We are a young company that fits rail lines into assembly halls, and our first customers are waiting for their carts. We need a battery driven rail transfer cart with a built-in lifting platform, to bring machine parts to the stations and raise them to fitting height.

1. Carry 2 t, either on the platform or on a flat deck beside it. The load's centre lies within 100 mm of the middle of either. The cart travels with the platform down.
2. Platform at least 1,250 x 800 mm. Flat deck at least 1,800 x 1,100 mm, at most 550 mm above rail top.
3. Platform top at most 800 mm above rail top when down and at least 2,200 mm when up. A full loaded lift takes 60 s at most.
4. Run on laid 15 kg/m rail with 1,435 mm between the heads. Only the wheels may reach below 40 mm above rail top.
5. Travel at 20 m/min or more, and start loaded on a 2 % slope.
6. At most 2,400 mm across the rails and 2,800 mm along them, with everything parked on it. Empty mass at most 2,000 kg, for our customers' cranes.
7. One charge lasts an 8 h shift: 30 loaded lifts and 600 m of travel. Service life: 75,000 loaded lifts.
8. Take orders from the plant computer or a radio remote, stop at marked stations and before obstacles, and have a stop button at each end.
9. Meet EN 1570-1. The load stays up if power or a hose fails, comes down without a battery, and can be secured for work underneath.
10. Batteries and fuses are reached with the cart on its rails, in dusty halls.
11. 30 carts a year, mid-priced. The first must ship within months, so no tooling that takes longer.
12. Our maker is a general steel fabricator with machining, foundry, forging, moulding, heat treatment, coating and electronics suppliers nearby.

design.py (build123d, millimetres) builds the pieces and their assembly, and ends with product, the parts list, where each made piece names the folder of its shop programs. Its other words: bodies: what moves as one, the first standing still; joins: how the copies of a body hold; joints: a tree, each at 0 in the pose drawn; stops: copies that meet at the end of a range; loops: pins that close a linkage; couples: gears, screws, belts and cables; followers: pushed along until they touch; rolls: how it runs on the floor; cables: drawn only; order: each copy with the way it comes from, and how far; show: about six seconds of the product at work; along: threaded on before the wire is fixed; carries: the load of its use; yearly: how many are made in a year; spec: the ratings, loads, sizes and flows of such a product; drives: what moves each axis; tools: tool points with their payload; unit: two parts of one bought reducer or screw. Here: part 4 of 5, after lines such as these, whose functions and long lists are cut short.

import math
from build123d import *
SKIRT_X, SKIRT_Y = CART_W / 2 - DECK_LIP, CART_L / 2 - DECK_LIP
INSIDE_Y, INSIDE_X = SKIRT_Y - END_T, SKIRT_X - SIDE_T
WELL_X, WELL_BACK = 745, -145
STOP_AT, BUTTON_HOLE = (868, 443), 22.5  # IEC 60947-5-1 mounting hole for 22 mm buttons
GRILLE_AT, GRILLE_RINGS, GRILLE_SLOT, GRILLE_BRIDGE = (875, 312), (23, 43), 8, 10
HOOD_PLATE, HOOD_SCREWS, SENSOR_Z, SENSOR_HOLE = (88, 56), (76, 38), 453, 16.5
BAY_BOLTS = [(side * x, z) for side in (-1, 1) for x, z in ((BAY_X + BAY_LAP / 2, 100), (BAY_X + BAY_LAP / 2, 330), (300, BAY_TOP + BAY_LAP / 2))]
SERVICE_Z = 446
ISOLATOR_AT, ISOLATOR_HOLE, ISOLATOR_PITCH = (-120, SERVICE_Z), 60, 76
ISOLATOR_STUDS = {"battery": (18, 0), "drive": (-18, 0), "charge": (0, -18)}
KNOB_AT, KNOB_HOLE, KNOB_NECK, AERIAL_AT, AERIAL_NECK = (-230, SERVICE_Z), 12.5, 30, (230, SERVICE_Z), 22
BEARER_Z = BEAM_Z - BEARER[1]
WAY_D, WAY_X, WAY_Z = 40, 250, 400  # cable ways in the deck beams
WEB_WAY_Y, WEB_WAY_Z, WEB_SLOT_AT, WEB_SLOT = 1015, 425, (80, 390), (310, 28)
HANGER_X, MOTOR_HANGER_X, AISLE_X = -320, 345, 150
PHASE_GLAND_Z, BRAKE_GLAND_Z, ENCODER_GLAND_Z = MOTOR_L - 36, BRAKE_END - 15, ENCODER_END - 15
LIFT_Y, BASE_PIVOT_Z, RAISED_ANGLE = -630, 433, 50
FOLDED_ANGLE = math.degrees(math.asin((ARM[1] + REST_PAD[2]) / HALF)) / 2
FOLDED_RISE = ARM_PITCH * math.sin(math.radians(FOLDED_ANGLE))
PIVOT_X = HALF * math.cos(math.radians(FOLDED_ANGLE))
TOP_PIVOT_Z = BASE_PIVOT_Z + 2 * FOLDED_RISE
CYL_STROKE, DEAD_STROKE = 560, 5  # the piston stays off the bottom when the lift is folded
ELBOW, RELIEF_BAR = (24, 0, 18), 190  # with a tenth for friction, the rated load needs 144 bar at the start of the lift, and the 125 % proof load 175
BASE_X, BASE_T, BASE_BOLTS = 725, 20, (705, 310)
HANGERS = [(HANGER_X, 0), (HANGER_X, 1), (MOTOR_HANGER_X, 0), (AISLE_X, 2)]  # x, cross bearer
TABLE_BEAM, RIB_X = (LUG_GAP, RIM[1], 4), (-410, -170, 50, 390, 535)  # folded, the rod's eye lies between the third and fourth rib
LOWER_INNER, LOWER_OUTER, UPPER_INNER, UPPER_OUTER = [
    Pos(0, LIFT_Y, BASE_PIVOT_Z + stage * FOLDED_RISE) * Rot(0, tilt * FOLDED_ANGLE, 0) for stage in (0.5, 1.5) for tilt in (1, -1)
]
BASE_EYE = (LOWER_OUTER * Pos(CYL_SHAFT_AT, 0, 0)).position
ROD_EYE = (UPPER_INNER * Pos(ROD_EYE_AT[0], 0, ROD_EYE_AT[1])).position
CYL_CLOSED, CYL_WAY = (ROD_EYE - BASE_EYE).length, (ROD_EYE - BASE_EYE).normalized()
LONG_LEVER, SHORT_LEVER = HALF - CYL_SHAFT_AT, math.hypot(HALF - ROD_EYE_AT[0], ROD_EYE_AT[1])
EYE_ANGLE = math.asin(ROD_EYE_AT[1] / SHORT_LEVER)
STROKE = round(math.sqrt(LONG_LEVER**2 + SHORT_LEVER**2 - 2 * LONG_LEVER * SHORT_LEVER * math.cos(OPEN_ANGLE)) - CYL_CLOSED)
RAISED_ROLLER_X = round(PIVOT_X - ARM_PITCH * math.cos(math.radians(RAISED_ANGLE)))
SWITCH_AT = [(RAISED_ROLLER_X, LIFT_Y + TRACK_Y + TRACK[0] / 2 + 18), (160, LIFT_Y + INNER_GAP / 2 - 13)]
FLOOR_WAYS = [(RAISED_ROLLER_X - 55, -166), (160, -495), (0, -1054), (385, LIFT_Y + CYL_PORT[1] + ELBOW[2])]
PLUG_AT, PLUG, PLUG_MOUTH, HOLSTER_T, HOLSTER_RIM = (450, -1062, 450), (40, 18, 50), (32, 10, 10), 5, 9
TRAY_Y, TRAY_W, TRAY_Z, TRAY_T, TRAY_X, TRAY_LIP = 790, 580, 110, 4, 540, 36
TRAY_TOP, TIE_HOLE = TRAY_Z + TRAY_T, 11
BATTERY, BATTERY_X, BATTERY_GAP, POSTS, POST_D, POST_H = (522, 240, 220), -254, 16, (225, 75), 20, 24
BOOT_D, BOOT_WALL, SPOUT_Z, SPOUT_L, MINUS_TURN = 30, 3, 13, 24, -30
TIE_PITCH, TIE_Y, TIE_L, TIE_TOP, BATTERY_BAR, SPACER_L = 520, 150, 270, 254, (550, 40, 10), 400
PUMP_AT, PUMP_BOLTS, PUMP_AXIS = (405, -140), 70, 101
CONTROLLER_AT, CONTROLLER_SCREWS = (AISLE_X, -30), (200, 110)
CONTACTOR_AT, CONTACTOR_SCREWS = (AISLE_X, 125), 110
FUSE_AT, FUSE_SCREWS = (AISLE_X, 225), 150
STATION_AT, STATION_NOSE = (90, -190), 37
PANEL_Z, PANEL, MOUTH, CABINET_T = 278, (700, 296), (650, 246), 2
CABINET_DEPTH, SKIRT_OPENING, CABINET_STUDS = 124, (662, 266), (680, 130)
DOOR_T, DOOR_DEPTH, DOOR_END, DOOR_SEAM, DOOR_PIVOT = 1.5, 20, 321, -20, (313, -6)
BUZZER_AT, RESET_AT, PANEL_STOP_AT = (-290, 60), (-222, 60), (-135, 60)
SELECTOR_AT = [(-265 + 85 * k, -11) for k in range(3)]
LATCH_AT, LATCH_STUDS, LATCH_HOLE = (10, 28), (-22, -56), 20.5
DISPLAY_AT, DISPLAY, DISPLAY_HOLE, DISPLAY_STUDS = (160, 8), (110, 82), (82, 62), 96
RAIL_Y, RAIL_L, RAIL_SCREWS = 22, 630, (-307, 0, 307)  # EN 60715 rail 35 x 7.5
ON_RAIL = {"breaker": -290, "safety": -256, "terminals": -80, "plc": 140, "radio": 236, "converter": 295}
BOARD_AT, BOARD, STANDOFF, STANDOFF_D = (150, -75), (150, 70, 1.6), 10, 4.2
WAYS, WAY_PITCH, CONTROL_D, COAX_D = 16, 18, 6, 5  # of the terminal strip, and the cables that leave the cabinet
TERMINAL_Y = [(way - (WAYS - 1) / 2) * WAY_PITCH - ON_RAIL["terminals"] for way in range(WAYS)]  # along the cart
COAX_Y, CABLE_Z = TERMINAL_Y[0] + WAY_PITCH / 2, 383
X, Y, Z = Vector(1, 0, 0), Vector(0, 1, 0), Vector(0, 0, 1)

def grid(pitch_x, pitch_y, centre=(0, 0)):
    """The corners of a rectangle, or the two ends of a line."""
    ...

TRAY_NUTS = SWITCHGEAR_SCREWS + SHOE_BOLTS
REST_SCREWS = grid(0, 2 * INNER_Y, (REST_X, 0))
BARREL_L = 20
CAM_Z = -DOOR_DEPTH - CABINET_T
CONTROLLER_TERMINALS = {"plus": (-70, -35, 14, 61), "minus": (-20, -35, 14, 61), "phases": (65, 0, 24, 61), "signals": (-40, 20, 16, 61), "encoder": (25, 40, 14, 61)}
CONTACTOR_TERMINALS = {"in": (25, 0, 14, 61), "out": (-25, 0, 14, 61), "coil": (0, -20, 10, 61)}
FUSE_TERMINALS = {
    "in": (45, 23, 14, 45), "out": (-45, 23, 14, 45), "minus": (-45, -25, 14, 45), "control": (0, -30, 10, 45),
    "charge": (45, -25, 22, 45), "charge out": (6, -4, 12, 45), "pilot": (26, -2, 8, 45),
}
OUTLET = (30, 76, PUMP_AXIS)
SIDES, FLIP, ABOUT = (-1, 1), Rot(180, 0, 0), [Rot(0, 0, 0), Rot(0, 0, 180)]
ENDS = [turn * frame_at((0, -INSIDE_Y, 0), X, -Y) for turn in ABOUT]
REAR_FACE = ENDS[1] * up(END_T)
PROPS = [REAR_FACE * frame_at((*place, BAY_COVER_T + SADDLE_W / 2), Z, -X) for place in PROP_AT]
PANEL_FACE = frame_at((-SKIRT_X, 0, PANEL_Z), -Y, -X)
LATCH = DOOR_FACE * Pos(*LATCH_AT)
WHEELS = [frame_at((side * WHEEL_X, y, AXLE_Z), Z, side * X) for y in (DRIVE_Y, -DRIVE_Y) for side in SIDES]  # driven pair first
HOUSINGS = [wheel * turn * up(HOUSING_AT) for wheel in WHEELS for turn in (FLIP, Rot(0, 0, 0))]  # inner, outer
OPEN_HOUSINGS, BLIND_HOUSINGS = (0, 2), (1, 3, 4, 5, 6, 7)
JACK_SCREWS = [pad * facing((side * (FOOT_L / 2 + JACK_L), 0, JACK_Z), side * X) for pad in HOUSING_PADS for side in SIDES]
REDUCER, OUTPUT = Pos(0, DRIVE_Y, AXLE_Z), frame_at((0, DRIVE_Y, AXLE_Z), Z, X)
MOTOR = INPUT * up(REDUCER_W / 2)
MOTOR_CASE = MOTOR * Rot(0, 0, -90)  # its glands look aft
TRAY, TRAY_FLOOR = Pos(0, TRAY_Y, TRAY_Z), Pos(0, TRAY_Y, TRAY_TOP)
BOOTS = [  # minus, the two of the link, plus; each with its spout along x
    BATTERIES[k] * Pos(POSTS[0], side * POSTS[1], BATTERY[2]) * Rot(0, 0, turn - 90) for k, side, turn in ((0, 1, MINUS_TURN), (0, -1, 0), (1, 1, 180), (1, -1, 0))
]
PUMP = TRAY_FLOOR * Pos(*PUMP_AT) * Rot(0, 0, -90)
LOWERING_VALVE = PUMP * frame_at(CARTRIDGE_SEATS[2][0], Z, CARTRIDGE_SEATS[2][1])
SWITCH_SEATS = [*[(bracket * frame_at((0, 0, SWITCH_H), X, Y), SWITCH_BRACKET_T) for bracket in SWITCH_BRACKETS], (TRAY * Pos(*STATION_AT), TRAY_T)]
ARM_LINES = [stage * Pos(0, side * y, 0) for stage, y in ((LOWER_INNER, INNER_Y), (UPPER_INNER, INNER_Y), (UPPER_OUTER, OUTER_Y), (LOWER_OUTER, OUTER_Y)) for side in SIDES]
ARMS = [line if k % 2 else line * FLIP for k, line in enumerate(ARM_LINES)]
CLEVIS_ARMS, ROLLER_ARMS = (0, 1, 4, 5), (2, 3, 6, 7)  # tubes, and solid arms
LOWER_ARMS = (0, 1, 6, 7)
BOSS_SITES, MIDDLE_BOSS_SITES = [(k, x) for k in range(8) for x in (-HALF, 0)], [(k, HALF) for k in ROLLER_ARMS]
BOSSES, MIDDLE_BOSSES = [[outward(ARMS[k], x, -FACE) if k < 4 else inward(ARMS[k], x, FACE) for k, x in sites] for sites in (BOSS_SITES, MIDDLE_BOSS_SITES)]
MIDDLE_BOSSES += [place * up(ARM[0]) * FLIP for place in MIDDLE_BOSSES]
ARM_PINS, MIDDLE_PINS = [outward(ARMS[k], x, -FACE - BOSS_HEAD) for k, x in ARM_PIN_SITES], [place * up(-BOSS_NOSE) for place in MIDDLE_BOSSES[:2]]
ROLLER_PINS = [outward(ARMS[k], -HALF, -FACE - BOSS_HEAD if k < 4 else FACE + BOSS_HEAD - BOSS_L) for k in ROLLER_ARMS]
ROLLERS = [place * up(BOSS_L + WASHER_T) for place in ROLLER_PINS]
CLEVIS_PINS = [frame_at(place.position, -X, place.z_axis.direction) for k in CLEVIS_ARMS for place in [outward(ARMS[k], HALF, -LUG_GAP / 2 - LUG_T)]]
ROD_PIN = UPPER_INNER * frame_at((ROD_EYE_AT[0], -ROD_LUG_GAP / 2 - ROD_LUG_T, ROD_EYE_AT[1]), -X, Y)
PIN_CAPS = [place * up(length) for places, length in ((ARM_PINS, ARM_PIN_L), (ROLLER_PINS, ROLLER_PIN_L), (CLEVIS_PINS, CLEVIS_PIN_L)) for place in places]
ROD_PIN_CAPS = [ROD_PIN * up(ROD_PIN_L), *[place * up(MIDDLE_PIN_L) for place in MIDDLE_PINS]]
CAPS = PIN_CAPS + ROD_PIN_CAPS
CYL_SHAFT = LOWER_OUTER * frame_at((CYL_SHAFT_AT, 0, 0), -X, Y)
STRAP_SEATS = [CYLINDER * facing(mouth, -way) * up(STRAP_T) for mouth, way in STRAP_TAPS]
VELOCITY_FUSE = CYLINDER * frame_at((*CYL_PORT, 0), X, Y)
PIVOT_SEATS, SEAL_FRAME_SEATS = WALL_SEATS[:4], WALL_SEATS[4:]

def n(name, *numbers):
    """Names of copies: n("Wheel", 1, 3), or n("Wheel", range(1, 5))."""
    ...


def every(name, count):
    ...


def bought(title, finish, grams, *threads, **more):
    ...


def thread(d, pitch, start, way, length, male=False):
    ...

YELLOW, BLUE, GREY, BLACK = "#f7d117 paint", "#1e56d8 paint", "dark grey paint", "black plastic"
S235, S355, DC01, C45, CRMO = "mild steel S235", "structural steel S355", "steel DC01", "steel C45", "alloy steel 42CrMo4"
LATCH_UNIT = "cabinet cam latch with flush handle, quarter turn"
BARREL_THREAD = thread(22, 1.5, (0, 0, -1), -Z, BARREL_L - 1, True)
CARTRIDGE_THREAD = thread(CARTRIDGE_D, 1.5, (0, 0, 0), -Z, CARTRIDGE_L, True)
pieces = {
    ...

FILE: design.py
    "Lowering knob": bought("emergency lowering pull knob with sheathed wire and return spring, neck M12x1", "red plastic", 120, thread(12, 1, (0, 0, 0), -Z, KNOB_NECK, True), material="brass C360"),
    "Relief valve": bought(f"relief cartridge valve M20x1.5, set to {RELIEF_BAR} bar and sealed", "zinc steel", 120, CARTRIDGE_THREAD, material=C45),
    "Check valve": bought("check cartridge valve M20x1.5, 250 bar", "zinc steel", 100, CARTRIDGE_THREAD, material=C45),
    "Traction controller": bought("brushless motor controller 24 V 100 A with encoder input and CAN", "aluminium", 1700, material="aluminium A380"),
    "Main contactor": bought("DC contactor 200 A with mirror contact, coil 24 V 13 W", BLACK, 700, material="PBT-GF30 V0"),
    "Fuse block": bought("covered fuse block, 200 A main, 50 A charge and 10 A control fuses, with minus stud and pilot terminals", BLACK, 450, material="PBT-GF30 V0"),
    "Isolator": bought("battery changeover isolator switch 250 A, drive - off - charge, break before make, lockable in off and charge", "red plastic", 300, material="PBT-GF30 V0"),
    "Mounting rail": bought("mounting rail EN 60715 35 x 7.5, 630 long", "zinc steel", 220, material="galvanised steel DX51D"),
    "Breaker": bought("DC circuit breaker 24 V 10 A, with rail clip", "white plastic", 110, material="PA6 V0"),
    "Safety relay": bought("emergency stop safety relay 24 V 2 W, two channels with cross fault detection, monitored reset, contacts 6 A, with rail clip", "yellow plastic", 250, material="PA6 V0"),
    "Terminal strip": bought(f"plug-in terminal strip, {WAYS} keyed ways, with rail clips", "grey plastic", 450, material="PA6 V0"),
    "PLC": bought("PLC 24 V 5 W, 16 inputs, 8 relay outputs, CAN and Ethernet, with rail clip", "light grey plastic", 380, material="PC-ABS V0"),
    "Radio receiver": bought("radio remote and WLAN receiver 24 V 3 W, with two monitored safety stop contacts (PL d), with rail clip", "orange plastic", 250, material="PC-ABS V0"),
    "Aerial": bought("dome aerial 433 MHz and 2.4 GHz with coaxial lead, neck M16x1.5", BLACK, 90, thread(16, 1.5, (0, 0, 0), -Z, AERIAL_NECK, True), material="ASA"),
    "Converter": bought("DC converter 18-36 V to 24 V 60 W, with rail clip", "grey plastic", 210, material="PC-ABS V0"),
    "Stop button": bought("emergency stop head 22 mm, mushroom 40, latching", "red plastic", 35, BARREL_THREAD, material="PA6"),
    "Reset button": bought("illuminated push button head 22 mm, LED 24 V", "#10b080 plastic", 15, BARREL_THREAD, material="PC"),
    "Selector": bought("selector switch head 22 mm, three positions", "chrome", 40, BARREL_THREAD, material="zinc"),
    "Contact block": bought("contact block for 22 mm heads, two contacts, 24 V 10 A, with ring nut and plug", BLACK, 35, thread(22, 1.5, (0, 0, 0), -Z, BARREL_L), material="PA6 V0"),
    "Buzzer": bought("panel buzzer M12x1, 24 V 0.3 W", "chrome", 15, thread(12, 1, (0, 0, 0), -Z, 24, True), material="brass C360"),
    "Display": bought("battery and status display 24 V 1 W, 110 x 82", "#2c4650 plastic", 140, *[thread(4, 0.7, (x, y, 0), -Z, 9, True) for x, y in grid(DISPLAY_STUDS, 0)], material="PC-ABS V0"),
    "Latch body": bought(LATCH_UNIT, "chrome", 70, *[thread(4, 0.7, (0, y, 0), -Z, 9, True) for y in LATCH_STUDS], material="zinc"),
    "Latch handle": bought(LATCH_UNIT, "chrome", 45, thread(5, 0.8, (0, 0, CAM_Z - 2.9), Z, 11), material="zinc"),
    "Latch cam": bought("cam 28 for a quarter turn latch, square 8", "zinc steel", 16, material=S235),
    "Obstacle sensor": bought("laser obstacle sensor 24 V 2 W, 0.1 to 5 m, neck M16x1.5", BLACK, 110, thread(16, 1.5, (0, 0, 0), -Z, 22, True), material="PC-ABS"),
    "Sounder": bought("warning sounder 24 V 5 W", BLACK, 160, material="ABS"),
    # Screws in tapped holes and clinch nuts are set with medium strength thread locker
    **{name: {"bought": size} for name, size in {
        "Housing bolt": "ISO4017 M16x45", "Washer M16": "ISO7089 M16", "Bolt M12": "ISO4017 M12x25", "Reducer bolt": "ISO4017 M12x35", "Washer M12": "ISO7089 M12",
        "Cap screw M8": "ISO4762 M8x25", "Prop bolt": "ISO4017 M8x16", "Pump bolt": "ISO4017 M10x20", "Tank bolt": "ISO4017 M6x16", "Switchgear bolt": "ISO4017 M6x20",
        "Tie rod": f"ROD M10x{TIE_L}", "Washer M10": "ISO7089 M10", "Socket screw": "ISO7045 M4x12", "Nut M10": "ISO4032 M10", "Lock nut M10": "ISO7040 M10", "Lock nut M5": "ISO7040 M5", "Lock nut M4": "ISO10511 M4",
        "Clinch nut M4": "CLINCH M4", "Clinch nut M6": "CLINCH M6", "Pivot screw": "ISO7045 M4x10", "Thin nut M12": "ISO4035 M12x1", "Thin nut M16": "ISO4035 M16x1.5",
        "Screw M3": "ISO7045 M3x6", "Screw M4": "ISO7045 M4x8", "Screw M5": "ISO7045 M5x8", "Isolator screw": "ISO7045 M5x12", "Set screw": "ISO4026 M6x6",
        "Jack screw": "ISO4026 M10x20", "Shoe bolt": "ISO4017 M6x20", "Cover bolt": "ISO4017 M8x16", "Clinch stud": "STUD M5x16", "Standoff": "STANDOFF M3x12", "Pivot washer": "NYLON M4"}.items()},
    **{name: {"bought": size, "finish": YELLOW} for name, size in {
        "Cap screw M10": "ISO7380 M10x25", "Strap bolt": "ISO4017 M8x16", "Rest screw": "ISO4017 M20x100", "Rest nut": "ISO4032 M20"}.items()},
}
pieces["Clinch stud"]["finish"] = BLUE
pieces["Roller plate"]["threads"] = [thread(20, 2.5, (x, y, 0), Z, BASE_T) for x, y in REST_SCREWS]

# ---------------------------------------------------------------- what moves as one
ARM_NAMES = n("Arm", 1, 2) + every("Thrust arm", 2) + n("Arm", 3, 4) + every("Cylinder arm", 2)
CAP_NAMES = every("Pin cap", len(PIN_CAPS)) + every("Rod pin cap", len(ROD_PIN_CAPS))
RIBS = every("Table rib", len(RIB_X))

def arm_parts(k):
    """The caps of one arm; its bosses and bushes that go in from the side of the pivot bosses' heads; those that go in from the other side."""
    sites = [i + 1 for i, (which, _) in enumerate(BOSS_SITES) if which == k]
    clevis = [CLEVIS_ARMS.index(k) + 1] if k in CLEVIS_ARMS else []
    middle = [ROLLER_ARMS.index(k) + 1] if k in ROLLER_ARMS else []
    opposite = [i + len(ROLLER_ARMS) for i in middle]
    return (n("Arm cap", [2 * i - end for i in clevis for end in (1, 0)]),
            n("Pivot boss", sites) + n("Clevis boss", clevis) + n("Middle boss", middle),
            n("Short bush", sites) + n("Long bush", clevis) + n("Middle bush", middle),
            n("Middle boss", opposite),
            n("Short bush", [i + len(BOSSES) for i in sites]) + n("Middle bush", opposite))


def rest_pads(k):
    return n("Rest pad", [2 * LOWER_ARMS.index(k) + end for end in (1, 2)]) if k in LOWER_ARMS else []


def whole_arms(*which):
    return [name for k in which for group in ([ARM_NAMES[k]], *arm_parts(k), rest_pads(k)) for name in group]


def capped(*numbers):
    return [CAP_NAMES[k - 1] for k in numbers] + n("Cap screw M10", numbers)


def wheel_parts(k, axle):
    return [f"Wheel-{k}", axle, *n("Bearing inner ring", 2 * k - 1, 2 * k)]


AXLES = every("Driven axle", 2) + every("Idler axle", 2)
ROLLER_NAMES = ["near top roller", "far top roller", "near lower roller", "far lower roller"]
# Pins and thrust washers float in their bushes, and the gear couplings give a little; each is counted with one link
bodies = {
    "frame": ["Deck plate-1"],
    "drive axle": [*wheel_parts(1, AXLES[0]), *wheel_parts(2, AXLES[1]), "Reducer output-1", *every("Drive shaft", 2), *every("Gear coupling", 4), *every("Shaft key", 8), *every("Wheel key", 2)],
    "motor rotor": ["Motor rotor-1", "Reducer input-1"],
    "left idler": wheel_parts(3, AXLES[2]),
    "right idler": wheel_parts(4, AXLES[3]),
    "lower inner arms": [*whole_arms(0, 1), *n("Cross tube", 1, 2), *n("Arm pin", 1, 2, 3, 4), *n("Thrust washer", 1, 2, 3, 4), *capped(1, 2, 3, 4)],
    "lower outer arms": [*whole_arms(6, 7), "Cylinder shaft-1", *every("Collar", 2), *every("Set screw", 2), *n("Roller pin", 3, 4), *n("Thrust washer", 9, 10), *capped(9, 10)],
    "upper inner arms": [*whole_arms(2, 3), "Cross tube-3", "Round bar-1", "Thrust bar-1", *every("Rod lug", 2), *n("Arm pin", 5, 6), *n("Roller pin", 1, 2), *every("Middle pin", 2),
                         *n("Thrust washer", range(5, 9)), *every("Middle washer", 2), "Rod pin-1", "Snug-5", *capped(5, 6, 7, 8, 15, 16, 17)],
    "upper outer arms": whole_arms(4, 5),
    "table": ["Table plate-1", *every("Long rim", 2), *every("Short rim", 2), *every("Table beam", 2), *RIBS, *every("Top track", 2), *every("Track cap", 2),
              *every("Top lug", 4), *n("Clevis pin", 3, 4), *n("Snug", 3, 4), *capped(13, 14)],
    **{name: [f"Roller-{k}", f"Long bush-{k + 4}"] for k, name in enumerate(ROLLER_NAMES, 1)},
    "barrel": ["Cylinder barrel-1", "Velocity fuse-1", "Eye strap-1", *every("Strap bolt", 4)],
    "rod": ["Cylinder rod-1"],
    "button door": ["Button door-1", "Door lip-1", "Stop button-1", "Reset button-1", *every("Selector", 3), *every("Contact block", 5), "Buzzer-1", "Thin nut M12-7"],
    "display door": ["Display door-1", "Display-1", "Latch body-1", *every("Lock nut M4", 4)],
    "latch": ["Latch handle-1", "Latch cam-1", "Screw M5-5"],
}


# ---------------------------------------------------------------- joins; welds are MAG fillets of 5 (on sheet, its thickness) unless a piece says otherwise; the deck's are butt welds ground flush
def joined(how, firsts, seconds):
    """Pairs in turn, or one piece with each of the others."""
    firsts, seconds = ([names] if isinstance(names, str) else names for names in (firsts, seconds))
    return [[firsts[k % len(firsts)], seconds[k % len(seconds)], how] for k in range(max(len(firsts), len(seconds)))]


def weld(firsts, seconds):
    return joined("weld", firsts, seconds)


def press(firsts, seconds):
    return joined("press", firsts, seconds)


WEBS, SIDE_SKIRTS = every("Inner web", 2) + every("Outer web", 2), ["Panel skirt-1", "Plain skirt-1"]
END_SKIRTS, DOOR_SEALS = ["End skirt-1", "Rear skirt-1"], ["Button door seal-1", "Display door seal-1"]
RAIL_DEVICES = ["Breaker-1", "Safety relay-1", "Terminal strip-1", "PLC-1", "Radio receiver-1", "Converter-1"]
joins = [
    *weld("Deck plate-1", [*every("Deck strip", 2), "Rear skirt-1", *WEBS, *SIDE_SKIRTS, "Well wall-1", *every("Deck beam", 3)]),
    *weld("End skirt-1", [*every("Deck strip", 2), *WEBS, *SIDE_SKIRTS, "Well floor-1", "Plug holster-1"]),
    *weld("Deck rim-1", [*every("Deck strip", 2), "End skirt-1"]),
    *weld("Rear skirt-1", [*WEBS, *SIDE_SKIRTS]),
    *weld(every("Deck strip", 2), [*WEBS, *SIDE_SKIRTS]),
    *weld(every("Beam flange", 2), [*WEBS, *["Well floor-1"] * 2]),
    *[pair for beam in ("Well wall-1", *every("Deck beam", 3)) for pair in weld(beam, every("Inner web", 2))],
    *weld(every("Lifting plate", 4), n("Outer web", 1, 1, 2, 2)),
    *weld(every("Lifting plate", 4), ["Deck plate-1", "Deck strip-1", "Deck strip-2", "Deck plate-1"]),
    *[pair for bearer in every("Cross bearer", 3) for pair in weld(bearer, every("Beam flange", 2))],
    *weld(every("Bearer cap", 10), 2 * every("Cross bearer", 3) + n("Wheel bearer", range(5, 9))),
    *weld("Well floor-1", ["Well wall-1", "Drive plate-1", *n("Cross bearer", 1, 2), *n("Wheel bearer", 1, 3)]),
    *[pair for k, first in ((1, 1), (2, 1), (3, 5)) for pair in weld(f"Cross bearer-{k}", n("Wheel bearer", range(first, first + 4)))],
    *weld(n("Wheel bearer", 2, 4, 6, 8), every("Beam flange", 2)),
    *[pair for beam in n("Deck beam", 2, 3) for pair in weld(beam, n("Wheel bearer", 5, 7) + every("Tray pad", 2))],
    *weld(every("Tray runner", 2), n("Wheel bearer", 5, 7)),
    *weld(every("Housing pad", 8), every("Wheel bearer", 8)),
    *weld("Drive plate-1", n("Cross bearer", 1, 2)),
    *weld(every("Cable hanger", len(HANGERS)), n("Cross bearer", [k + 1 for _, k in HANGERS])),
    *weld(every("Step plate", 2), SIDE_SKIRTS),
    *weld(every("Step gusset", 4), n("Step plate", 1, 1, 2, 2)),
    *weld(every("Step gusset", 4), [name for name in SIDE_SKIRTS for _ in SIDES]),
    *weld(every("Sounder pad", 4), [name for name in END_SKIRTS for _ in SIDES]),
    # A rubber grommet is folded into its hole and springs open behind the plate
    *joined("snap", every("Beam grommet", 8), n("Deck beam", 1, 1, 2, 2, 3, 3) + n("Outer web", 2, 1)),
    *joined("snap", every("Floor grommet", 4), "Well floor-1"),
    *joined("snap", [*every("Web grommet", 3), "Cabinet grommet-1"], ["Outer web-1", *n("Inner web", 2, 1), "Cabinet-1"]),
    *press(every("Wheel", 4), AXLES),
    *press(every("Bearing inner ring", 8), [name for name in AXLES for _ in SIDES]),
    *press(every("Axle seal", 8), every("Housing", 8)),
    *press(every("Cover seal", 2), every("Open cover", 2)),
    *press(every("Gear coupling", 4), every("Drive shaft", 2)),
    *press(every("Gear coupling", 4), ["Reducer output-1"] * 2 + AXLES[:2]),
    *[pair for plate in ("Pivot plate-1", "Roller plate-1") for pair in weld(plate, every("Track", 2))],
    *weld("Pivot plate-1", every("Base lug", 4)),
    *[pair for k, name in enumerate(ARM_NAMES) for caps, bosses, near, opposite, far in [arm_parts(k)]
      for pair in weld(name, caps + bosses + opposite + rest_pads(k)) + press(bosses, near) + press(bosses[:2] + opposite, far)],
    *press([ARM_NAMES[k] for k in ROLLER_ARMS] * 2, every("Middle boss", len(MIDDLE_BOSSES))),
    *press(every("Roller", 4), n("Long bush", range(5, 9))),
    *press(every("Snug", 5), [*every("Clevis pin", 4), "Rod pin-1"]),
    *weld("Cylinder shaft-1", every("Cylinder arm", 2)),
    *[pair for bar in n("Cross tube", 1, 2) for pair in weld(bar, n("Arm", 1, 2))],
    *[pair for bar in ("Cross tube-3", "Round bar-1", "Thrust bar-1") for pair in weld(bar, every("Thrust arm", 2))],
    *[pair for bar in ("Round bar-1", "Thrust bar-1") for pair in weld(bar, every("Rod lug", 2))],
    *[pair for tube in every("Short rim", 2) for pair in weld(tube, every("Long rim", 2) + every("Table beam", 2))],
    *[pair for rib in RIBS for pair in weld(rib, every("Table beam", 2))],
    *weld(every("Table beam", 2) + every("Track cap", 2), every("Top track", 2)),
    *weld(every("Top lug", 4), n("Table beam", 1, 1, 2, 2)),
    *weld("Table plate-1", every("Long rim", 2) + every("Short rim", 2) + every("Table beam", 2)),
    *weld("Power tray-1", ["Battery spacer-1", *every("Weld nut M12", 2)]),
    *press(every("Post boot", 4), n("Battery", 1, 1, 2, 2)),
    *weld("Bay cover-1", every("Prop pad", 2)),
    *weld(every("Service prop", 2), every("Prop saddle", 2) + every("Prop handle", 2) + n("Prop cap", 1, 3, 2, 4)),
    ["Charge plug-1", "Plug holster-1", "rests"],
    *weld("Cabinet-1", every("Cabinet end", 2)),
    *weld("Panel frame-1", ["Cabinet-1", *every("Cabinet end", 2)]),
    *joined("glue", "Seal frame-1", DOOR_SEALS),
    *joined("glue", "Frame sealant-1", ["Seal frame-1", "Cabinet-1", *every("Cabinet end", 2)]),
    *weld("Button door-1", "Door lip-1"),
    *weld(every("Hood", 2), every("Hood plate", 2)),
    *press("Panel frame-1", every("Clinch stud", 4)),
    *press("Cabinet-1", every("Standoff", 6) + n("Clinch nut M4", range(1, 5), range(9, 12))),
    *press("Seal frame-1", n("Clinch nut M4", range(5, 9))),
    *press("Power tray-1", every("Clinch nut M6", len(TRAY_NUTS))),
    *joined("snap", "Mounting rail-1", RAIL_DEVICES),
]


# ---------------------------------------------------------------- joints
def hinge(name, on, moves, at, axis, **more):
    return {"name": name, "type": "hinge", "on": on, "moves": moves, "at": tuple(Vector(at)), "axis": tuple(axis), **more}


# The raised switch ends the lift's stroke; should it fail, the piston bottoms 8 further on, at this swing of the arms
CYL_OPEN = CYL_CLOSED + CYL_STROKE - DEAD_STROKE
SWING = round(math.degrees(math.acos((LONG_LEVER**2 + SHORT_LEVER**2 - CYL_OPEN**2) / (2 * LONG_LEVER * SHORT_LEVER)) - EYE_ANGLE) / 2 - FOLDED_ANGLE, 1)
MIDDLE_PIVOT_Z = BASE_PIVOT_Z + FOLDED_RISE
DOOR_OPEN = 112
joints = [
    hinge("travel", "frame", "drive axle", OUTPUT.position, -X),
    hinge("motor", "frame", "motor rotor", MOTOR.position, -X),
    hinge("left idler", "frame", "left idler", WHEELS[2].position, -X),
    hinge("right idler", "frame", "right idler", WHEELS[3].position, -X),
    hinge("base pivot", "frame", "lower inner arms", (PIVOT_X, LIFT_Y, BASE_PIVOT_Z), Y, range=[0, SWING]),
    hinge("lower centre", "lower inner arms", "lower outer arms", LOWER_INNER.position, -Y),
    hinge("middle pivot", "lower outer arms", "upper inner arms", (PIVOT_X, LIFT_Y, MIDDLE_PIVOT_Z), Y),
    hinge("upper centre", "upper inner arms", "upper outer arms", UPPER_INNER.position, -Y),
    hinge("top pivot", "upper outer arms", "table", (PIVOT_X, LIFT_Y, TOP_PIVOT_Z), Y, range=[0, SWING]),
    hinge("cylinder eye", "lower outer arms", "barrel", BASE_EYE, -Y),
    {"name": "lift", "type": "slide", "on": "barrel", "moves": "rod", "at": tuple(BASE_EYE + CYL_WAY * 700), "axis": tuple(CYL_WAY), "range": [0, STROKE]},
    *[hinge(name, "upper inner arms" if "top" in name else "lower outer arms", name, place.position, Y) for name, place in zip(ROLLER_NAMES, ROLLERS)],
    hinge("latch", "display door", "latch", LATCH.position, -X, range=[0, 90], holds_by=["Latch body-1", "Latch handle-1"]),
    hinge("display door", "frame", "display door", (PANEL_FACE * Pos(DOOR_PIVOT[0], 0, DOOR_PIVOT[1])).position, Z, range=[0, DOOR_OPEN], after={"latch": 90}),
    hinge("button door", "frame", "button door", (PANEL_FACE * Pos(-DOOR_PIVOT[0], 0, DOOR_PIVOT[1])).position, -Z, range=[0, DOOR_OPEN], after={"latch": 90, "display door": 90}),
]
loops = [
    {"between": ["lower inner arms", "upper outer arms"], "at": (-PIVOT_X, LIFT_Y, MIDDLE_PIVOT_Z), "axis": (0, 1, 0)},
    {"between": ["rod", "upper inner arms"], "at": tuple(ROD_EYE), "axis": (0, 1, 0)},
]
# The rollers run on open tracks, where the weight keeps them as long as the load's centre lies inside the top pivots
followers = [{"joint": "base pivot", "between": ["Roller-3", "Track-1"], "toward": -1}, {"joint": "top pivot", "between": ["Top track-1", "Roller-1"], "toward": -1}]


# ---------------------------------------------------------------- order of assembly
def put(copies, way=None, travel=100):
    step = {"put": [copies] if isinstance(copies, str) else copies}
    return step if way is None else {**step, "from": [round(v, 6) for v in way], "travel": travel}


def put_by(copies, *moves):
    """Brought by several straight moves, given from its place outward."""
    return {**put(copies), "path": [[round(v, 6) for v in move] for move in moves]}


def z_of(place):
    return place.z_axis.direction


def each_way(copies, places, travel, sense=1):
    """Steps that bring each copy along the z of its place; those that share a direction share a step."""
    ways = {}
    for name, place in zip(copies, places):
        ways.setdefault(tuple(round(sense * v, 6) + 0.0 for v in z_of(place)), []).append(name)
    return [put(names, way, travel) for way, names in ways.items()]


def group(name, *steps):
    return {"group": name, "steps": list(steps)}


def wheelset(k):
    """The wheel goes on the axle, over a key if it is driven; then a housing with its seal from each end, bearings, covers and screws."""
    axle, place = AXLES[k], WHEELS[k]
    steps = [put(axle), *([put(f"Wheel key-{k + 1}", Z, 30)] if k < 2 else []), put(f"Wheel-{k + 1}", z_of(place), 180)]
    for h in (2 * k, 2 * k + 1):
        out, lid = z_of(HOUSINGS[h]), f"Open cover-{k + 1}" if h in OPEN_HOUSINGS else f"Blind cover-{BLIND_HOUSINGS.index(h) + 1}"
        steps += [group(f"housing {h + 1}", put(f"Housing-{h + 1}"), put(f"Axle seal-{h + 1}", out, 70), put(f"Grease nipple-{h + 1}", -Z, 20)), put(f"@housing {h + 1}", out, 160),
                  put(f"Housing shim-{h + 1}", Z, 20), put([f"Bearing outer ring-{h + 1}", f"Bearing inner ring-{h + 1}"], out, 140)]
        if h in OPEN_HOUSINGS:
            steps += [group(f"cover {h + 1}", put(lid), put(f"Cover seal-{k + 1}", -out, 40)), put(f"@cover {h + 1}", out, 120), put(f"Shaft key-{k + 7}", Z, 30)]
        else:
            steps += [put(lid, out, 40)]
        steps += [put(n("Cap screw M8", range(4 * h + 1, 4 * h + 5)), out, 40)]
    return group(f"wheelset {k + 1}", *steps)


def head_side(k):
    return ARMS[k].y_axis.direction * (-1 if k < 4 else 1)


def welded_arm(k):
    """Bosses go in from the side of their heads; caps close a tube's ends; pads lie on top."""
    caps, bosses, _, opposite, _ = arm_parts(k)
    laid = [put(names, way, 80) for names, way in ((bosses, head_side(k)), (opposite, -head_side(k)), (rest_pads(k), z_of(ARM_LINES[k]))) if names]
    return [put(ARM_NAMES[k]), *laid, *[put(name, end * ARMS[k].x_axis.direction, 20) for name, end in zip(caps, SIDES)]]


def bushed(k):
    _, _, near, _, far = arm_parts(k)
    return [put(near, head_side(k), 70), put(far, -head_side(k), 70)]


def outer_arm(k):
    return group(f"arm {k + 1}", *welded_arm(k), *bushed(k))


def capping(numbers):
    places = [CAPS[k - 1] for k in numbers]
    return each_way([CAP_NAMES[k - 1] for k in numbers], places, 30) + each_way(n("Cap screw M10", numbers), places, 40)


def rollers(numbers):
    places = [ROLLERS[k - 1] for k in numbers]
    return [*each_way(n("Roller pin", numbers), places, 140, -1), *each_way(n("Thrust washer", [k + len(ARM_PINS) for k in numbers]), places, 70),
            *[step for k, place in zip(numbers, places) for step in (group(f"roller {k}", put(f"Roller-{k}"), put(f"Long bush-{k + 4}", -z_of(place), 70)), put(f"@roller {k}", z_of(place), 70))],
            *capping([k + len(ARM_PINS) for k in numbers])]


def arm_pins(numbers):
    return each_way(n("Arm pin", numbers), [ARM_PINS[k - 1] for k in numbers], 160, -1)


def snug_pin(k, name, place):
    """A pin goes into its lugs with its snug in their notch, and takes its cap."""
    return [group(f"lug pin {k}", put(name), put(f"Snug-{k}", place.x_axis.direction, 20)), put(f"@lug pin {k}", -z_of(place), 100), *capping([k + len(ARM_PINS + ROLLER_PINS)])]


def clevis_pins(numbers):
    return [step for k in numbers for step in snug_pin(k, f"Clevis pin-{k}", CLEVIS_PINS[k - 1])]


def by_side(copies, travel, way=X):
    """The first half comes from the minus side, the rest from the plus side."""
    return [put(copies[: len(copies) // 2], -way, travel), put(copies[len(copies) // 2 :], way, travel)]


frame_steps = [  # welded upside down on the deck
    put("Deck plate-1"), put(every("Deck strip", 2), -Y, 50), put("Deck rim-1", -Y, 50), *by_side(END_SKIRTS, 50, Y), put("Plug holster-1", Y, 50),
    put(every("Inner web", 2), -Z, 450), put(every("Outer web", 2), -Z, 450), put(["Well wall-1", *every("Deck beam", 3)], -Z, 450), put(every("Beam flange", 2), -Z, 350),
    *by_side(every("Lifting plate", 4), 200), *by_side(SIDE_SKIRTS, 50), put("Well floor-1", -Z, 350),
    group("cross bearers", put(every("Cross bearer", 3)), *by_side(every("Bearer cap", 6), 20)), put("@cross bearers", -Z, 350), put(every("Wheel bearer", 8), -Z, 350),
    put([*n("Bearer cap", range(7, 11)), *every("Housing pad", 8), *every("Tray pad", 2), "Drive plate-1", *every("Cable hanger", len(HANGERS))], -Z, 350), put(every("Tray runner", 2), -Z, 350),
    *by_side(every("Step plate", 2), 50), *by_side(every("Step gusset", 4), 120), *each_way(every("Sounder pad", 4), [ENDS[0]] * 2 + [ENDS[1]] * 2, 30, -1),
    put(every("Beam grommet", 6), -Y, 30), put("Beam grommet-7", X, 30), put("Beam grommet-8", -X, 30), put(every("Floor grommet", 4), Z, 30),
    put(n("Web grommet", 1, 2), -X, 30), put("Web grommet-3", X, 30),
]
drive_steps = [
    put(["Reducer case-1", "Reducer output-1", "Reducer input-1"]), put(["Motor case-1", "Motor rotor-1", "Motor brake-1", "Motor encoder-1"], X, 60), put(n("Cap screw M8", range(33, 37)), X, 40),
    put(n("Shaft key", 1, 2), Z, 20), *by_side(n("Gear coupling", 1, 2), 80),
    *[step for k, side in enumerate(SIDES) for step in (
        group(f"drive shaft {k + 1}", put(f"Drive shaft-{k + 1}"), put(n("Shaft key", 2 * k + 3, 2 * k + 4), Z, 20), put(f"Gear coupling-{k + 3}", side * X, 80)),
        put(f"@drive shaft {k + 1}", side * X, 80), wheelset(k), put(f"@wheelset {k + 1}", side * X, 80))],
]
lift_steps = [
    put("Pivot plate-1"), *by_side(every("Track", 2), 50, Y), put("Roller plate-1", Z, 50), put(every("Base lug", 4), Z, 50),
    put(every("Rest nut", 2), Z, 30), put(every("Rest screw", 2), Z, 120),
    group("lower outer arms", put("Cylinder shaft-1"), *by_side(every("Collar", 2), 280, Y), group("arm 7", *welded_arm(6)), put("@arm 7", -Y, 60), group("arm 8", *welded_arm(7)), put("@arm 8", Y, 60),
          *bushed(6), *bushed(7), *rollers([3, 4]), put(["Cylinder barrel-1", "Cylinder rod-1"], CYL_WAY, 60), put("Velocity fuse-1", Y, 30), put("Eye strap-1", -CYL_WAY, 130),
          *each_way(every("Strap bolt", 4), STRAP_SEATS, 30), put(every("Set screw", 2), CYL_SHAFT.x_axis.direction, 20)),
    put("@lower outer arms", Z, 200),
    group("lower inner arms", *welded_arm(0), put(n("Cross tube", 1, 2), Y, 50), group("arm 2", *welded_arm(1)), put("@arm 2", Y, 50), *bushed(0), *bushed(1)),
    put("@lower inner arms", Z, 350), *clevis_pins([1, 2]), put(n("Thrust washer", 3, 4), Z, 100), *arm_pins([3, 4]), *capping([3, 4]), *arm_pins([1, 2]),
    group("upper inner arms", put("Thrust bar-1"), put(every("Rod lug", 2), z_of(UPPER_INNER), 100), put("Round bar-1", Y, 450),
          group("arm 3", *welded_arm(2)), put("@arm 3", -Y, 50), put("Cross tube-3", Y, 50), group("arm 4", *welded_arm(3)), put("@arm 4", Y, 50), *bushed(2), *bushed(3),
          *rollers([1, 2]), *arm_pins([5, 6])),
    put("@upper inner arms", Z, 300), put(every("Middle washer", 2), Z, 100), *each_way(every("Middle pin", 2), MIDDLE_PINS, 160, -1), *capping([16, 17]), *snug_pin(5, "Rod pin-1", ROD_PIN),
    put(n("Thrust washer", 1, 5), -Y, 90), put(n("Thrust washer", 2, 6), Y, 90), outer_arm(4), put("@arm 5", -Y, 100), outer_arm(5), put("@arm 6", Y, 100), *capping([1, 2, 5, 6]),
    group("table", put("Short rim-1"), *by_side(every("Long rim", 2), 60, Y), put(every("Table beam", 2), X, 50), put("Short rim-2", X, 60), put(RIBS, Z, 60),
          put(every("Top track", 2), -Z, 40), put(every("Track cap", 2), -Z, 40), put(every("Top lug", 4), -Z, 60), put("Table plate-1", Z, 40)),
    put("@table", Z, 250), *clevis_pins([3, 4]),
]
power_steps = [  # built and wired on the bench
    group("power unit", put("Manifold-1"), put(["Relief valve-1", "Check valve-1"], Z, 40), put("Lowering valve-1", -X, 40), put("Pump motor-1", -Y, 110), put(n("Cap screw M8", range(37, 41)), -Y, 30),
          put("Gear pump-1", Y, 30), put(n("Cap screw M8", 41, 42), Y, 30), put_by("Oil tank-1", Y * 100, Z * -45, Y * 150),
          put_by(n("Tank bolt", 1, 2), Y * 17, X * -100), put_by(n("Tank bolt", 3, 4), Y * 17, X * 100)),
    put("Power tray-1"), put(["Battery spacer-1", *every("Weld nut M12", 2)], Z, 60), put(every("Clinch nut M6", len(TRAY_NUTS)), -Z, 20), put("@power unit", Z, 260),
    put(every("Pump bolt", 2), -Z, 40), put(["Traction controller-1", "Main contactor-1", "Fuse block-1"], Z, 260), put(every("Switchgear bolt", 8), Z, 30),
    group("station switch", put("Station switch-1"), put("Thin nut M12-6", Z, 40)), put("@station switch", Z, 60), put("Thin nut M12-5", -Z, 50),
    put(n("Nut M10", 1, 2), Z, 30), put(every("Tie rod", 2), Z, 40), put(n("Nut M10", 3, 4), -Z, 30), put("Battery shoe-2", Z, 60), put(n("Shoe bolt", 1, 3), Z, 30),
]
bay_steps = [  # all from behind, with the cart on its wheels
    group("power tray", *power_steps), put("@power tray", Y, 800), put(every("Washer M12", 2), -Z, 20), put(every("Bolt M12", 2), -Z, 40),
    *[step for k in (1, 2) for step in (group(f"battery {k}", put(f"Battery-{k}"), put(n("Post boot", 2 * k - 1, 2 * k), Z, 30)), put(f"@battery {k}", Y, 650))],
    put("Battery shoe-1", Y, 150), put_by(n("Shoe bolt", 2, 4), Z * 30, Y * 150),
    put_by("Battery bar-1", Z * 32, Y * 220), put_by(every("Washer M10", 2), Z * 22, Y * 220), put_by(every("Lock nut M10", 2), Z * 22, Y * 220),
    group("bay cover", put("Bay cover-1"), put(every("Prop pad", 2), Y, 30)), put("@bay cover", Y, 80), put(every("Cover bolt", len(BAY_BOLTS)), Y, 30),
    *[step for k, place in enumerate(PROPS, 1) for step in (
        group(f"prop {k}", put(f"Service prop-{k}"), *by_side(n("Prop cap", 2 * k - 1, 2 * k), 20, z_of(place)), put(f"Prop saddle-{k}", -Z, 30), put(f"Prop handle-{k}", Z, 30)),
        put(f"@prop {k}", Y, 60))],
    put(every("Prop bolt", 2), Y, 60),
]
cabinet_steps = [  # its mouth looks toward -x
    group("panel frame", put("Cabinet-1"), *each_way(every("Clinch nut M4", 4), PIVOT_SEATS, 20), put(every("Cabinet end", 2), -X, 130), put("Panel frame-1", -X, 30)),
    put("@panel frame"), put(every("Clinch stud", 4), -X, 30),
    put([*every("Standoff", 6), *n("Clinch nut M4", 9, 10, 11), "Cabinet grommet-1"], X, 30),
    put("Mounting rail-1", -X, 150), put(n("Screw M4", 5, 6, 7), -X, 30), put(RAIL_DEVICES, -X, 150), put("Driver board-1", -X, 150),
    put(every("Screw M3", 6), -X, 30),
    group("button door", put("Button door-1"), put("Door lip-1", X, 30), put(["Stop button-1", "Reset button-1", *every("Selector", 3), "Buzzer-1"], -X, 40),
          put([*every("Contact block", 5), "Thin nut M12-7"], X, 40)),
    group("display door", put("Display door-1"), put("Display-1", -X, 40), put(["Latch body-1", "Latch handle-1"], -X, 40), put(every("Lock nut M4", 4), X, 30)),
    group("doors", put("Seal frame-1"), *each_way(n("Clinch nut M4", range(5, 9)), SEAL_FRAME_SEATS, 20, -1), put(DOOR_SEALS, -X, 30),
          put("@button door", -X, 80), put("@display door", -X, 80), put("Latch cam-1", X, 20), put("Screw M5-5", X, 20)),
    put("@doors", -X, 80), *each_way(every("Screw M4", 4), SEAL_FRAME_SEATS, 20),
    put(n("Pivot washer", 1, 2), -X, 30), put(n("Pivot washer", range(3, 7)), -X, 30), *each_way(every("Pivot screw", 4), PIVOT_SEATS, 20),
    {**put("Frame sealant-1"), "in_place": "poured"},  # gunned in with the doors open
]
end_steps = [
    step for k, end in enumerate(ENDS) for out, side in [(z_of(end), end.x_axis.direction)] for step in (
        group(f"hood {k + 1}", put(f"Hood plate-{k + 1}"), put(f"Hood-{k + 1}", out, 20)), put(f"@hood {k + 1}", out, 20), put(n("Screw M4", range(8 + 4 * k, 12 + 4 * k)), out, 20),
        put([f"Obstacle sensor-{k + 1}", f"Stop button-{k + 2}"], out, 100), put_by(f"Thin nut M16-{k + 1}", out * -25, Z * (-450 if k else 100)),
        put_by(f"Contact block-{k + 6}", out * -16, side * 85, Z * -450), put_by(f"Sounder-{k + 1}", out * -4, Z * -350), put_by(n("Screw M5", 6 + 2 * k, 7 + 2 * k), out * -45, Z * -400))
]
rear_steps = [
    put(["Isolator-1", "Lowering knob-1", "Aerial-1"], Y, 80), put(every("Isolator screw", 2), Y, 50), put_by(["Thin nut M12-8", "Thin nut M16-3"], Y * -30, Z * -450),
]
well_steps = [
    *[step for k, (seat, _) in enumerate(SWITCH_SEATS[:2]) for step in (
        group(f"limit switch {k + 1}", put(f"Switch bracket-{k + 1}"), put(f"Proximity switch-{k + 1}", z_of(seat), 40), put(f"Thin nut M12-{2 * k + 1}", -z_of(seat), 20), put(f"Thin nut M12-{2 * k + 2}", z_of(seat), 40)),
        put(f"@limit switch {k + 1}", Z, 150))],
    put(every("Screw M5", 4), Z, 45), put("Parking socket-1", Y, 60), put(every("Socket screw", 2), Z, 60), put("Charge plug-1", Z, 150),
]
order = [
    *frame_steps, *end_steps, *rear_steps, *well_steps,
    group("lift", *lift_steps), put("@lift", Z, 200), put(n("Washer M12", range(3, 7)), -Z, 20), put(n("Bolt M12", range(3, 7)), -Z, 40),
    group("drive", *drive_steps), put("@drive", -Z, 350), wheelset(2), put("@wheelset 3", -Z, 350), wheelset(3), put("@wheelset 4", -Z, 350),
    put(every("Washer M16", 16) + n("Washer M12", range(7, 11)), -Z, 30), put(every("Housing bolt", 16) + every("Reducer bolt", 4), -Z, 60), *each_way(every("Jack screw", 16), JACK_SCREWS, 30),
    group("cabinet", *cabinet_steps), put("@cabinet", -X, 200), put(every("Lock nut M5", 4), X, 20), *bay_steps,
]


# ---------------------------------------------------------------- cables
def run(d, *corners, body="frame", bend=4):
    """Points along straight runs, with a bend of so many diameters' radius at each corner."""
    spots = [Vector(c) for c in corners]
    legs = [b - a for a, b in zip(spots, spots[1:])]
    points = [(spots[0], legs[0])]
    for k, (spot, before, after) in enumerate(zip(spots[1:], legs, legs[1:])):
        room = min(before.length / (2 if k else 1), after.length / (2 if k < len(legs) - 2 else 1))
        lead = min(bend * d * math.tan(math.radians(before.get_angle(after)) / 2), room)
        points += [(spot - before.normalized() * lead, before), (spot + after.normalized() * lead, after)]
    points += [(spots[-1], legs[-1])]
    return [[body, tuple(p), tuple(way.normalized())] for k, (p, way) in enumerate(points) if not k or (p - points[k - 1][0]).length > 0.5]


def cable(d, finish, *corners, then=(), **more):
    return {"d": d, "finish": finish, "through": [*run(d, *corners, **more), *then]}


def control(way, x, *corners, finish="grey rubber"):
    """A control cable from one way of the terminal strip, through the cabinet's back and across the main beam as far as x."""
    y = TERMINAL_Y[way]
    return cable(CONTROL_D, finish, (WIRING_X, y, STRIP_Z[1]), (WIRING_X, y, CABLE_Z), (x, y, CABLE_Z), *corners)


def wire(d, finish, *corners, **more):
    """A wire inside the cabinet, by its y and z."""
    return cable(d, finish, *[(WIRING_X, y, z) for y, z in corners], **more)


def door_wire(*corners):
    return cable(4, DARK, *[(LOOM_X, y, z) for y, z in corners], body="button door")


def wired(table, at):
    """Where the terminals of a unit on the power tray lie in the cart."""
    return {name: (at[0] + x, TRAY_Y + at[1] + y, TRAY_TOP + top) for name, (x, y, _, top) in table.items()}


def level(point, z):
    return (point[0], point[1], z)


def spot(place, *point):
    """Where a point of a placed piece lies in the cart."""
    return tuple((place * Pos(*point)).position)


def to_tray(way, lane, terminal, short=0):
    """Aft through the deck beams in a lane of their grommets, and down to a terminal on the power tray."""
    x, y, z = WAY_X + 8 * lane[0], TERMINAL_Y[way], WAY_Z + 4 * lane[1]
    return control(way, x - 150, (x - 80, y, z), (x, y, z), (x, terminal[1] - short, z), level(terminal, z), terminal)


def to_motor(x, z, gland):
    """Forward through the motor's hanger, and down to a gland."""
    return (x, WELL_BACK, z), (x, -290, z), (gland[0], gland[1] + 50, gland[2]), gland


def to_corner(sign, way, lane_x, lane_z, *corners):
    """Inside a main beam to the front (1) or rear (-1) corner that has the stop button, and out through the web."""
    spots = [(lane_x, -300, CABLE_Z), (lane_x, -900, lane_z), (lane_x, -WEB_WAY_Y, lane_z), *corners]
    return control(way, sign * lane_x, *[(sign * x, sign * y, z) for x, y, z in spots])


RED, DARK, SIGNAL = "red rubber", "black rubber", "blue rubber"
WIRING_X, LOOM_X = CABINET_DEPTH - 28 - SKIRT_X, 28 - SKIRT_X
STRIP_Z, MODULE_Z = [(PANEL_Z + RAIL_Y - half, PANEL_Z + RAIL_Y + half) for half in (28, 45)]
BUTTON_Z, SELECTOR_Z, BOARD_Z = PANEL_Z + RESET_AT[1], PANEL_Z + SELECTOR_AT[0][1], PANEL_Z + BOARD_AT[1]
FUSES, CONTACTOR, CONTROLLER = wired(FUSE_TERMINALS, FUSE_AT), wired(CONTACTOR_TERMINALS, CONTACTOR_AT), wired(CONTROLLER_TERMINALS, CONTROLLER_AT)
ISOLATOR = {name: Vector(spot(REAR_FACE * Pos(*ISOLATOR_AT), x, y, -28)) for name, (x, y) in ISOLATOR_STUDS.items()}
KNOB, AERIAL = spot(REAR_FACE, *KNOB_AT, -KNOB_NECK), spot(REAR_FACE, *AERIAL_AT, -AERIAL_NECK)
MINUS_POST, *LINK_POSTS, PLUS_POST = [spot(boot, POST_D / 2, 0, SPOUT_Z) for boot in BOOTS]
SOLENOID, SOLENOID_COIL, PUMP_MINUS = spot(PUMP, 160, -38, PUMP_AXIS + 90), spot(PUMP, 160, 0, PUMP_AXIS + 122), spot(PUMP, 269, 0, PUMP_AXIS + 30)
VALVE_PLUG, OVERRIDE, HOSE_START = spot(LOWERING_VALVE, 50, 0, 54), spot(LOWERING_VALVE, 0, 0, 76), spot(PUMP, *OUTLET)
PHASE_GLAND, BRAKE_GLAND, ENCODER_GLAND = spot(MOTOR_CASE, 109, 0, PHASE_GLAND_Z), spot(MOTOR_CASE, 66, 0, BRAKE_GLAND_Z), spot(MOTOR_CASE, 40, 0, ENCODER_GLAND_Z)
HOSE_PORT = Vector(spot(VELOCITY_FUSE, *ELBOW))
HANGER_Z, OVER_Z, OVER_Y, FEED_X, RETURN_X, RETURN_Y = BEARER_Z - 24, 410, 965, 45, 25, 325
FEED, RETURN = Vector(CONTACTOR["out"]) - (7, 0, 6), Vector(FUSES["minus"]) - (7, 0, 6)
RAISED_WAY, LOWERED_WAY, SENSOR_WAY, HOSE_HOLE = FLOOR_WAYS

STOP_RUN = (785, WEB_WAY_Z + 6, (STOP_AT[0], -WEB_WAY_Y, WEB_WAY_Z + 6), (STOP_AT[0], 45 - INSIDE_Y, STOP_AT[1] - 6))
SOUNDER_RUN = (810, WEB_WAY_Z - 7, *[(GRILLE_AT[0] + 10, y, z) for y, z in ((-WEB_WAY_Y, WEB_WAY_Z - 7), (-WEB_WAY_Y, GRILLE_AT[1]), (40 - INSIDE_Y, GRILLE_AT[1]))])

# Supply rails; the isolator lies ahead of all of them, and joins the batteries' plus to the drive or to the charging lead, never to both
#   24 V power: two 12 V 200 Ah batteries in series, isolator on drive, 200 A fuse, main contactor; 35 mm2 (d 12), 190 A with both motors at their rating.
#   24 V charge: charging lead, 50 A fuse, isolator on charge, where it can be locked; 10 mm2 (d 8). All other rails are then dead.
#   24 V control: 10 A fuse in the fuse block, breaker, terminal strip; it feeds the safety relay, the driver board (3.5 A) and the converter.
#   24 V logic: converter, 2.5 A, for PLC, radio receiver, display, lamp, buzzer, sounders and sensors.
#   24 V safe: the control rail after the safety relay's two contacts in series, on the driver board. Any stop button, the remote's stop,
#   a lost radio link or a charging plug out of its parking socket drops the main contactor and the pump, shuts the lowering valve and
#   lets the brake close, whatever the PLC does. The relay stays out until the reset button is pressed and let go with the contactor
#   open; the PLC sees it drop, clears its outputs, and waits for a fresh command.
# Loads and inputs (way = its place on the terminal strip)
#   Travel motor, 58 A, held to 100 A at peak by the traction controller: d 14 cable. Encoder and Hall sensors: traction controller, d 6 cable.
#   Brake, 1 A: driver board, way 11. Traction controller's CAN and enable: PLC, way 9.
#   Pump motor, 130 A: start solenoid, whose coil (1 A) is on the driver board, way 3. Lowering valve, 0.8 A: driver board, way 4.
#   Main contactor, way 8: its coil (0.55 A) on the driver board, its mirror contact in the safety relay's reset loop. Control supply: way 5.
#   Raised and lowered switches, station switch: PLC inputs, ways 0, 1, 10. Obstacle sensors: PLC inputs, ways 2, 13.
#   Stop buttons, two break contacts each: the safety relay's two channels, ways 6, 14 and the door loom. Reset button: safety relay, door loom.
#   Radio receiver's two stop contacts: one in series in each of these channels, by a cable of their own.
#   Charging plug's pilot contacts: in series with the safety relay's supply, by two cores of the charging lead, the fuse block's pilot terminals and way 12.
#   Safety relay's signal contact: PLC input. Sounders: PLC outputs, ways 7, 15. Aerial: radio receiver, coaxial lead.
#   Selectors, the reset button's lamp and buzzer: PLC, door loom. Display: PLC, its own loom.
# Each cable, and the hose, is drawn as one strand without its cores, lugs, plugs and ties
cables = [
    cable(12, RED, *LINK_POSTS),
    cable(12, RED, PLUS_POST, (0, *PLUS_POST[1:]), ISOLATOR["battery"] - Y * 64, ISOLATOR["battery"]),
    cable(12, RED, ISOLATOR["drive"], ISOLATOR["drive"] - Y * 56, level(FUSES["in"], 300), FUSES["in"]),
    cable(8, RED, ISOLATOR["charge"], ISOLATOR["charge"] - Y * 42, (ISOLATOR["charge"].X, FUSES["charge out"][1], 340), level(FUSES["charge out"], 280), FUSES["charge out"]),
    *[cable(12, RED, a, level(a, HANGER_Z), level(b, HANGER_Z), b) for a, b in ((FUSES["out"], CONTACTOR["in"]), (CONTACTOR["out"], CONTROLLER["plus"]))],
    cable(12, RED, FEED, (FEED_X, FEED.Y, FEED.Z), (FEED_X, SOLENOID[1], FEED.Z), (AISLE_X - 30, *SOLENOID[1:]), SOLENOID),
    cable(12, DARK, MINUS_POST, spot(BOOTS[0], 70, 0, SPOUT_Z), (-330, OVER_Y, OVER_Z), (FUSES["minus"][0], OVER_Y, OVER_Z), level(FUSES["minus"], 260), FUSES["minus"]),
    cable(12, DARK, RETURN, (RETURN_X, RETURN.Y, RETURN.Z), (RETURN_X, RETURN_Y, RETURN.Z), (300, RETURN_Y, RETURN.Z), (PUMP_MINUS[0], RETURN_Y, PUMP_MINUS[2]), PUMP_MINUS),
    cable(12, DARK, RETURN + (7, -7, 0), (90, 885, RETURN.Z), (AISLE_X, 830, HANGER_Z), level(CONTROLLER["minus"], HANGER_Z), CONTROLLER["minus"]),
    cable(14, "orange rubber", CONTROLLER["phases"], level(CONTROLLER["phases"], HANGER_Z), (AISLE_X + 35, 200, HANGER_Z), *to_motor(MOTOR_HANGER_X - 40, HANGER_Z, PHASE_GLAND)),
    cable(6, "green rubber", CONTROLLER["encoder"], level(CONTROLLER["encoder"], HANGER_Z + 14), (AISLE_X + 10, 200, HANGER_Z + 14), *to_motor(MOTOR_HANGER_X + 15, HANGER_Z + 14, ENCODER_GLAND)),
    control(0, RAISED_WAY[0], (RAISED_WAY[0], TERMINAL_Y[0], 325), (*RAISED_WAY, 325), (*RAISED_WAY, BASE_PIVOT_Z), (RAISED_ROLLER_X, WELL_BACK - 12, BASE_PIVOT_Z),
            (RAISED_ROLLER_X, SWITCH_AT[0][1] + 28, BASE_PIVOT_Z)),  # raised switch
    control(1, HANGER_X + 10, (HANGER_X + 10, TERMINAL_Y[1], HANGER_Z), (HANGER_X + 10, -300, HANGER_Z), (HANGER_X + 10, -370, 300), (LOWERED_WAY[0], -370, 300), (*LOWERED_WAY, 300),
            (*LOWERED_WAY, BASE_PIVOT_Z), (SWITCH_AT[1][0], SWITCH_AT[1][1] - 28, BASE_PIVOT_Z)),  # lowered switch
    control(2, HANGER_X - 20, (HANGER_X - 20, TERMINAL_Y[2], HANGER_Z), (HANGER_X - 20, SENSOR_WAY[1], HANGER_Z), (-390, -1075, 110), (-220, -1075, 130), (-60, -1070, 205), (*SENSOR_WAY, 280),
            (*SENSOR_WAY, SENSOR_Z), (0, 14 - INSIDE_Y, SENSOR_Z), finish="yellow rubber"),  # front sensor
    to_tray(3, (1, 1), SOLENOID_COIL),
    to_tray(4, (0, 1), VALVE_PLUG, 40),
    to_tray(5, (-1, 1), FUSES["control"]),
    to_corner(1, 6, *STOP_RUN),
    to_corner(1, 7, *SOUNDER_RUN),
    to_tray(8, (1, -1), CONTACTOR["coil"]),
    to_tray(9, (0, -1), CONTROLLER["signals"]),
    to_tray(10, (-1, -1), spot(TRAY, *STATION_AT, 28)),  # station switch
    control(11, MOTOR_HANGER_X - 15, (MOTOR_HANGER_X - 15, TERMINAL_Y[11], HANGER_Z), *to_motor(MOTOR_HANGER_X - 15, HANGER_Z, BRAKE_GLAND)),
    to_tray(12, (0, 3), FUSES["pilot"]),  # pilot loop of the charging plug
    control(13, 5 - WAY_X, (5 - WAY_X, 228, WAY_Z), (5 - WAY_X, 880, WAY_Z), (-200, 950, SENSOR_Z), (0, 1000, SENSOR_Z), (0, INSIDE_Y - 14, SENSOR_Z)),  # rear sensor
    to_corner(-1, 14, *STOP_RUN),
    to_corner(-1, 15, *SOUNDER_RUN),
    cable(COAX_D, DARK, (WIRING_X - 16, -ON_RAIL["radio"], MODULE_Z[1]), (WIRING_X - 16, -ON_RAIL["radio"], CABLE_Z), (WIRING_X - 16, COAX_Y, CABLE_Z), (-420, COAX_Y, CABLE_Z), (-350, COAX_Y, WAY_Z),
          (-5 - WAY_X, COAX_Y, WAY_Z), (-5 - WAY_X, 880, WAY_Z), (AERIAL[0], 950, SERVICE_Z), AERIAL),  # coaxial lead
    cable(5, DARK, OVERRIDE, (KNOB[0], *OVERRIDE[1:]), (KNOB[0], 760, 330), (KNOB[0], 900, 330), (KNOB[0], 1000, SERVICE_Z), KNOB, bend=8),  # sheathed pull wire
    cable(6, SIGNAL, *[(WIRING_X + 10, y, z) for y, z in ((-ON_RAIL["safety"], MODULE_Z[0]), (-ON_RAIL["safety"], 215), (140, 215), (140, STRIP_Z[0]))]),  # safety relay
    cable(5, RED, *[(WIRING_X - 8, y, z) for y, z in ((-ON_RAIL["breaker"], MODULE_Z[0] + 3), (-ON_RAIL["breaker"], 230), (180, 230), (180, STRIP_Z[0]))]),  # breaker
    cable(5, RED, (WIRING_X, -30, STRIP_Z[0]), (WIRING_X, -30, 240), (WIRING_X - 30, -30, 160), (WIRING_X - 30, -ON_RAIL["converter"], 160),
          (WIRING_X, -ON_RAIL["converter"], 225), (WIRING_X, -ON_RAIL["converter"], MODULE_Z[0])),  # converter's input
    *[wire(4, SIGNAL, (a, MODULE_Z[1]), (a, MODULE_Z[1] + 20), (a + 40, MODULE_Z[1] + 20), (a + 40, MODULE_Z[1])) for a in (-295, -220)],  # converter to radio receiver to PLC
    cable(5, "yellow rubber", *[(WIRING_X - 16, y, z) for y, z in ((14 - ON_RAIL["radio"], MODULE_Z[1]), (14 - ON_RAIL["radio"], MODULE_Z[1] + 22),
                                                                   (-ON_RAIL["safety"], MODULE_Z[1] + 22), (-ON_RAIL["safety"], MODULE_Z[1]))]),  # receiver's stop contacts to safety relay
    wire(10, SIGNAL, (-85, PANEL_Z + RAIL_Y), (TERMINAL_Y[0] - WAY_PITCH / 2, PANEL_Z + RAIL_Y)),  # PLC to terminal strip
    cable(6, SIGNAL, (WIRING_X + 8, -BOARD_AT[0], MODULE_Z[0]), (WIRING_X + 8, -BOARD_AT[0], BOARD_Z + 29)),  # PLC to driver board
    cable(8, SIGNAL, (WIRING_X + 8, -50, STRIP_Z[0]), (WIRING_X + 8, -50, BOARD_Z), (WIRING_X + 8, -82, BOARD_Z)),  # terminal strip to driver board
    wire(6, DARK, (215, STRIP_Z[0]), (215, 180), (264, 180), then=[
        ["frame", (WIRING_X - 40, 296, 188), (-1, 0, 0.4)], *run(6, (LOOM_X, 300, 225), (LOOM_X, 300, SELECTOR_Z), (LOOM_X, 280, SELECTOR_Z), body="button door")]),  # door loom
    *[door_wire((-15 - a, SELECTOR_Z), (15 - b, SELECTOR_Z)) for (a, _), (b, _) in zip(SELECTOR_AT, SELECTOR_AT[1:])],
    door_wire((-SELECTOR_AT[2][0], SELECTOR_Z + 19), (-SELECTOR_AT[2][0], BUTTON_Z), (-15 - PANEL_STOP_AT[0], BUTTON_Z)),
    door_wire((15 - PANEL_STOP_AT[0], BUTTON_Z), (-15 - RESET_AT[0], BUTTON_Z)),
    cable(4, DARK, (LOOM_X + 8, 15 - RESET_AT[0], BUTTON_Z), (LOOM_X + 8, -BUZZER_AT[0], BUTTON_Z), (LOOM_X - 6, -BUZZER_AT[0], BUTTON_Z), body="button door"),
    wire(5, DARK, (-120, MODULE_Z[1]), (-120, 380), (-256, 380), then=[
        ["frame", (WIRING_X - 40, -291, 372), (-1, 0, -0.4)], *run(5, (LOOM_X - 10, -292, 335), (LOOM_X - 10, -292, 286), (LOOM_X - 10, -200.5, 286), body="display door")]),  # display loom
    cable(16, DARK, FUSES["charge"], level(FUSES["charge"], 282), (FUSES["charge"][0], 470, 282), (AISLE_X - 35, 330, HANGER_Z), (AISLE_X - 35, 200, HANGER_Z),
          (HANGER_X + 35, -180, HANGER_Z), (HANGER_X + 35, -990, HANGER_Z), then=[
        ["frame", (-220, -1052, 222), (1, -0.15, -0.2)], ["frame", (-125, -1090, 195), (0.6, -0.8, -0.1)], ["frame", (-75, -1220, 190), (0.15, -1, 0.3)], ["frame", (-55, -1320, 350), (0, 0, 1)],
        ["frame", (-85, -1210, 503), (-0.1, 1, 0.4)], ["frame", (-100, -1110, 510), (0.1, 1, -0.15)], ["frame", (-30, -1048, 492), (1, 0, 0)],
        *run(16, (280, PLUG_AT[1], 505), level(PLUG_AT, 520), level(PLUG_AT, PLUG_AT[2] + 8), bend=3.4)]),  # charging lead, parked over the skirt in its holster
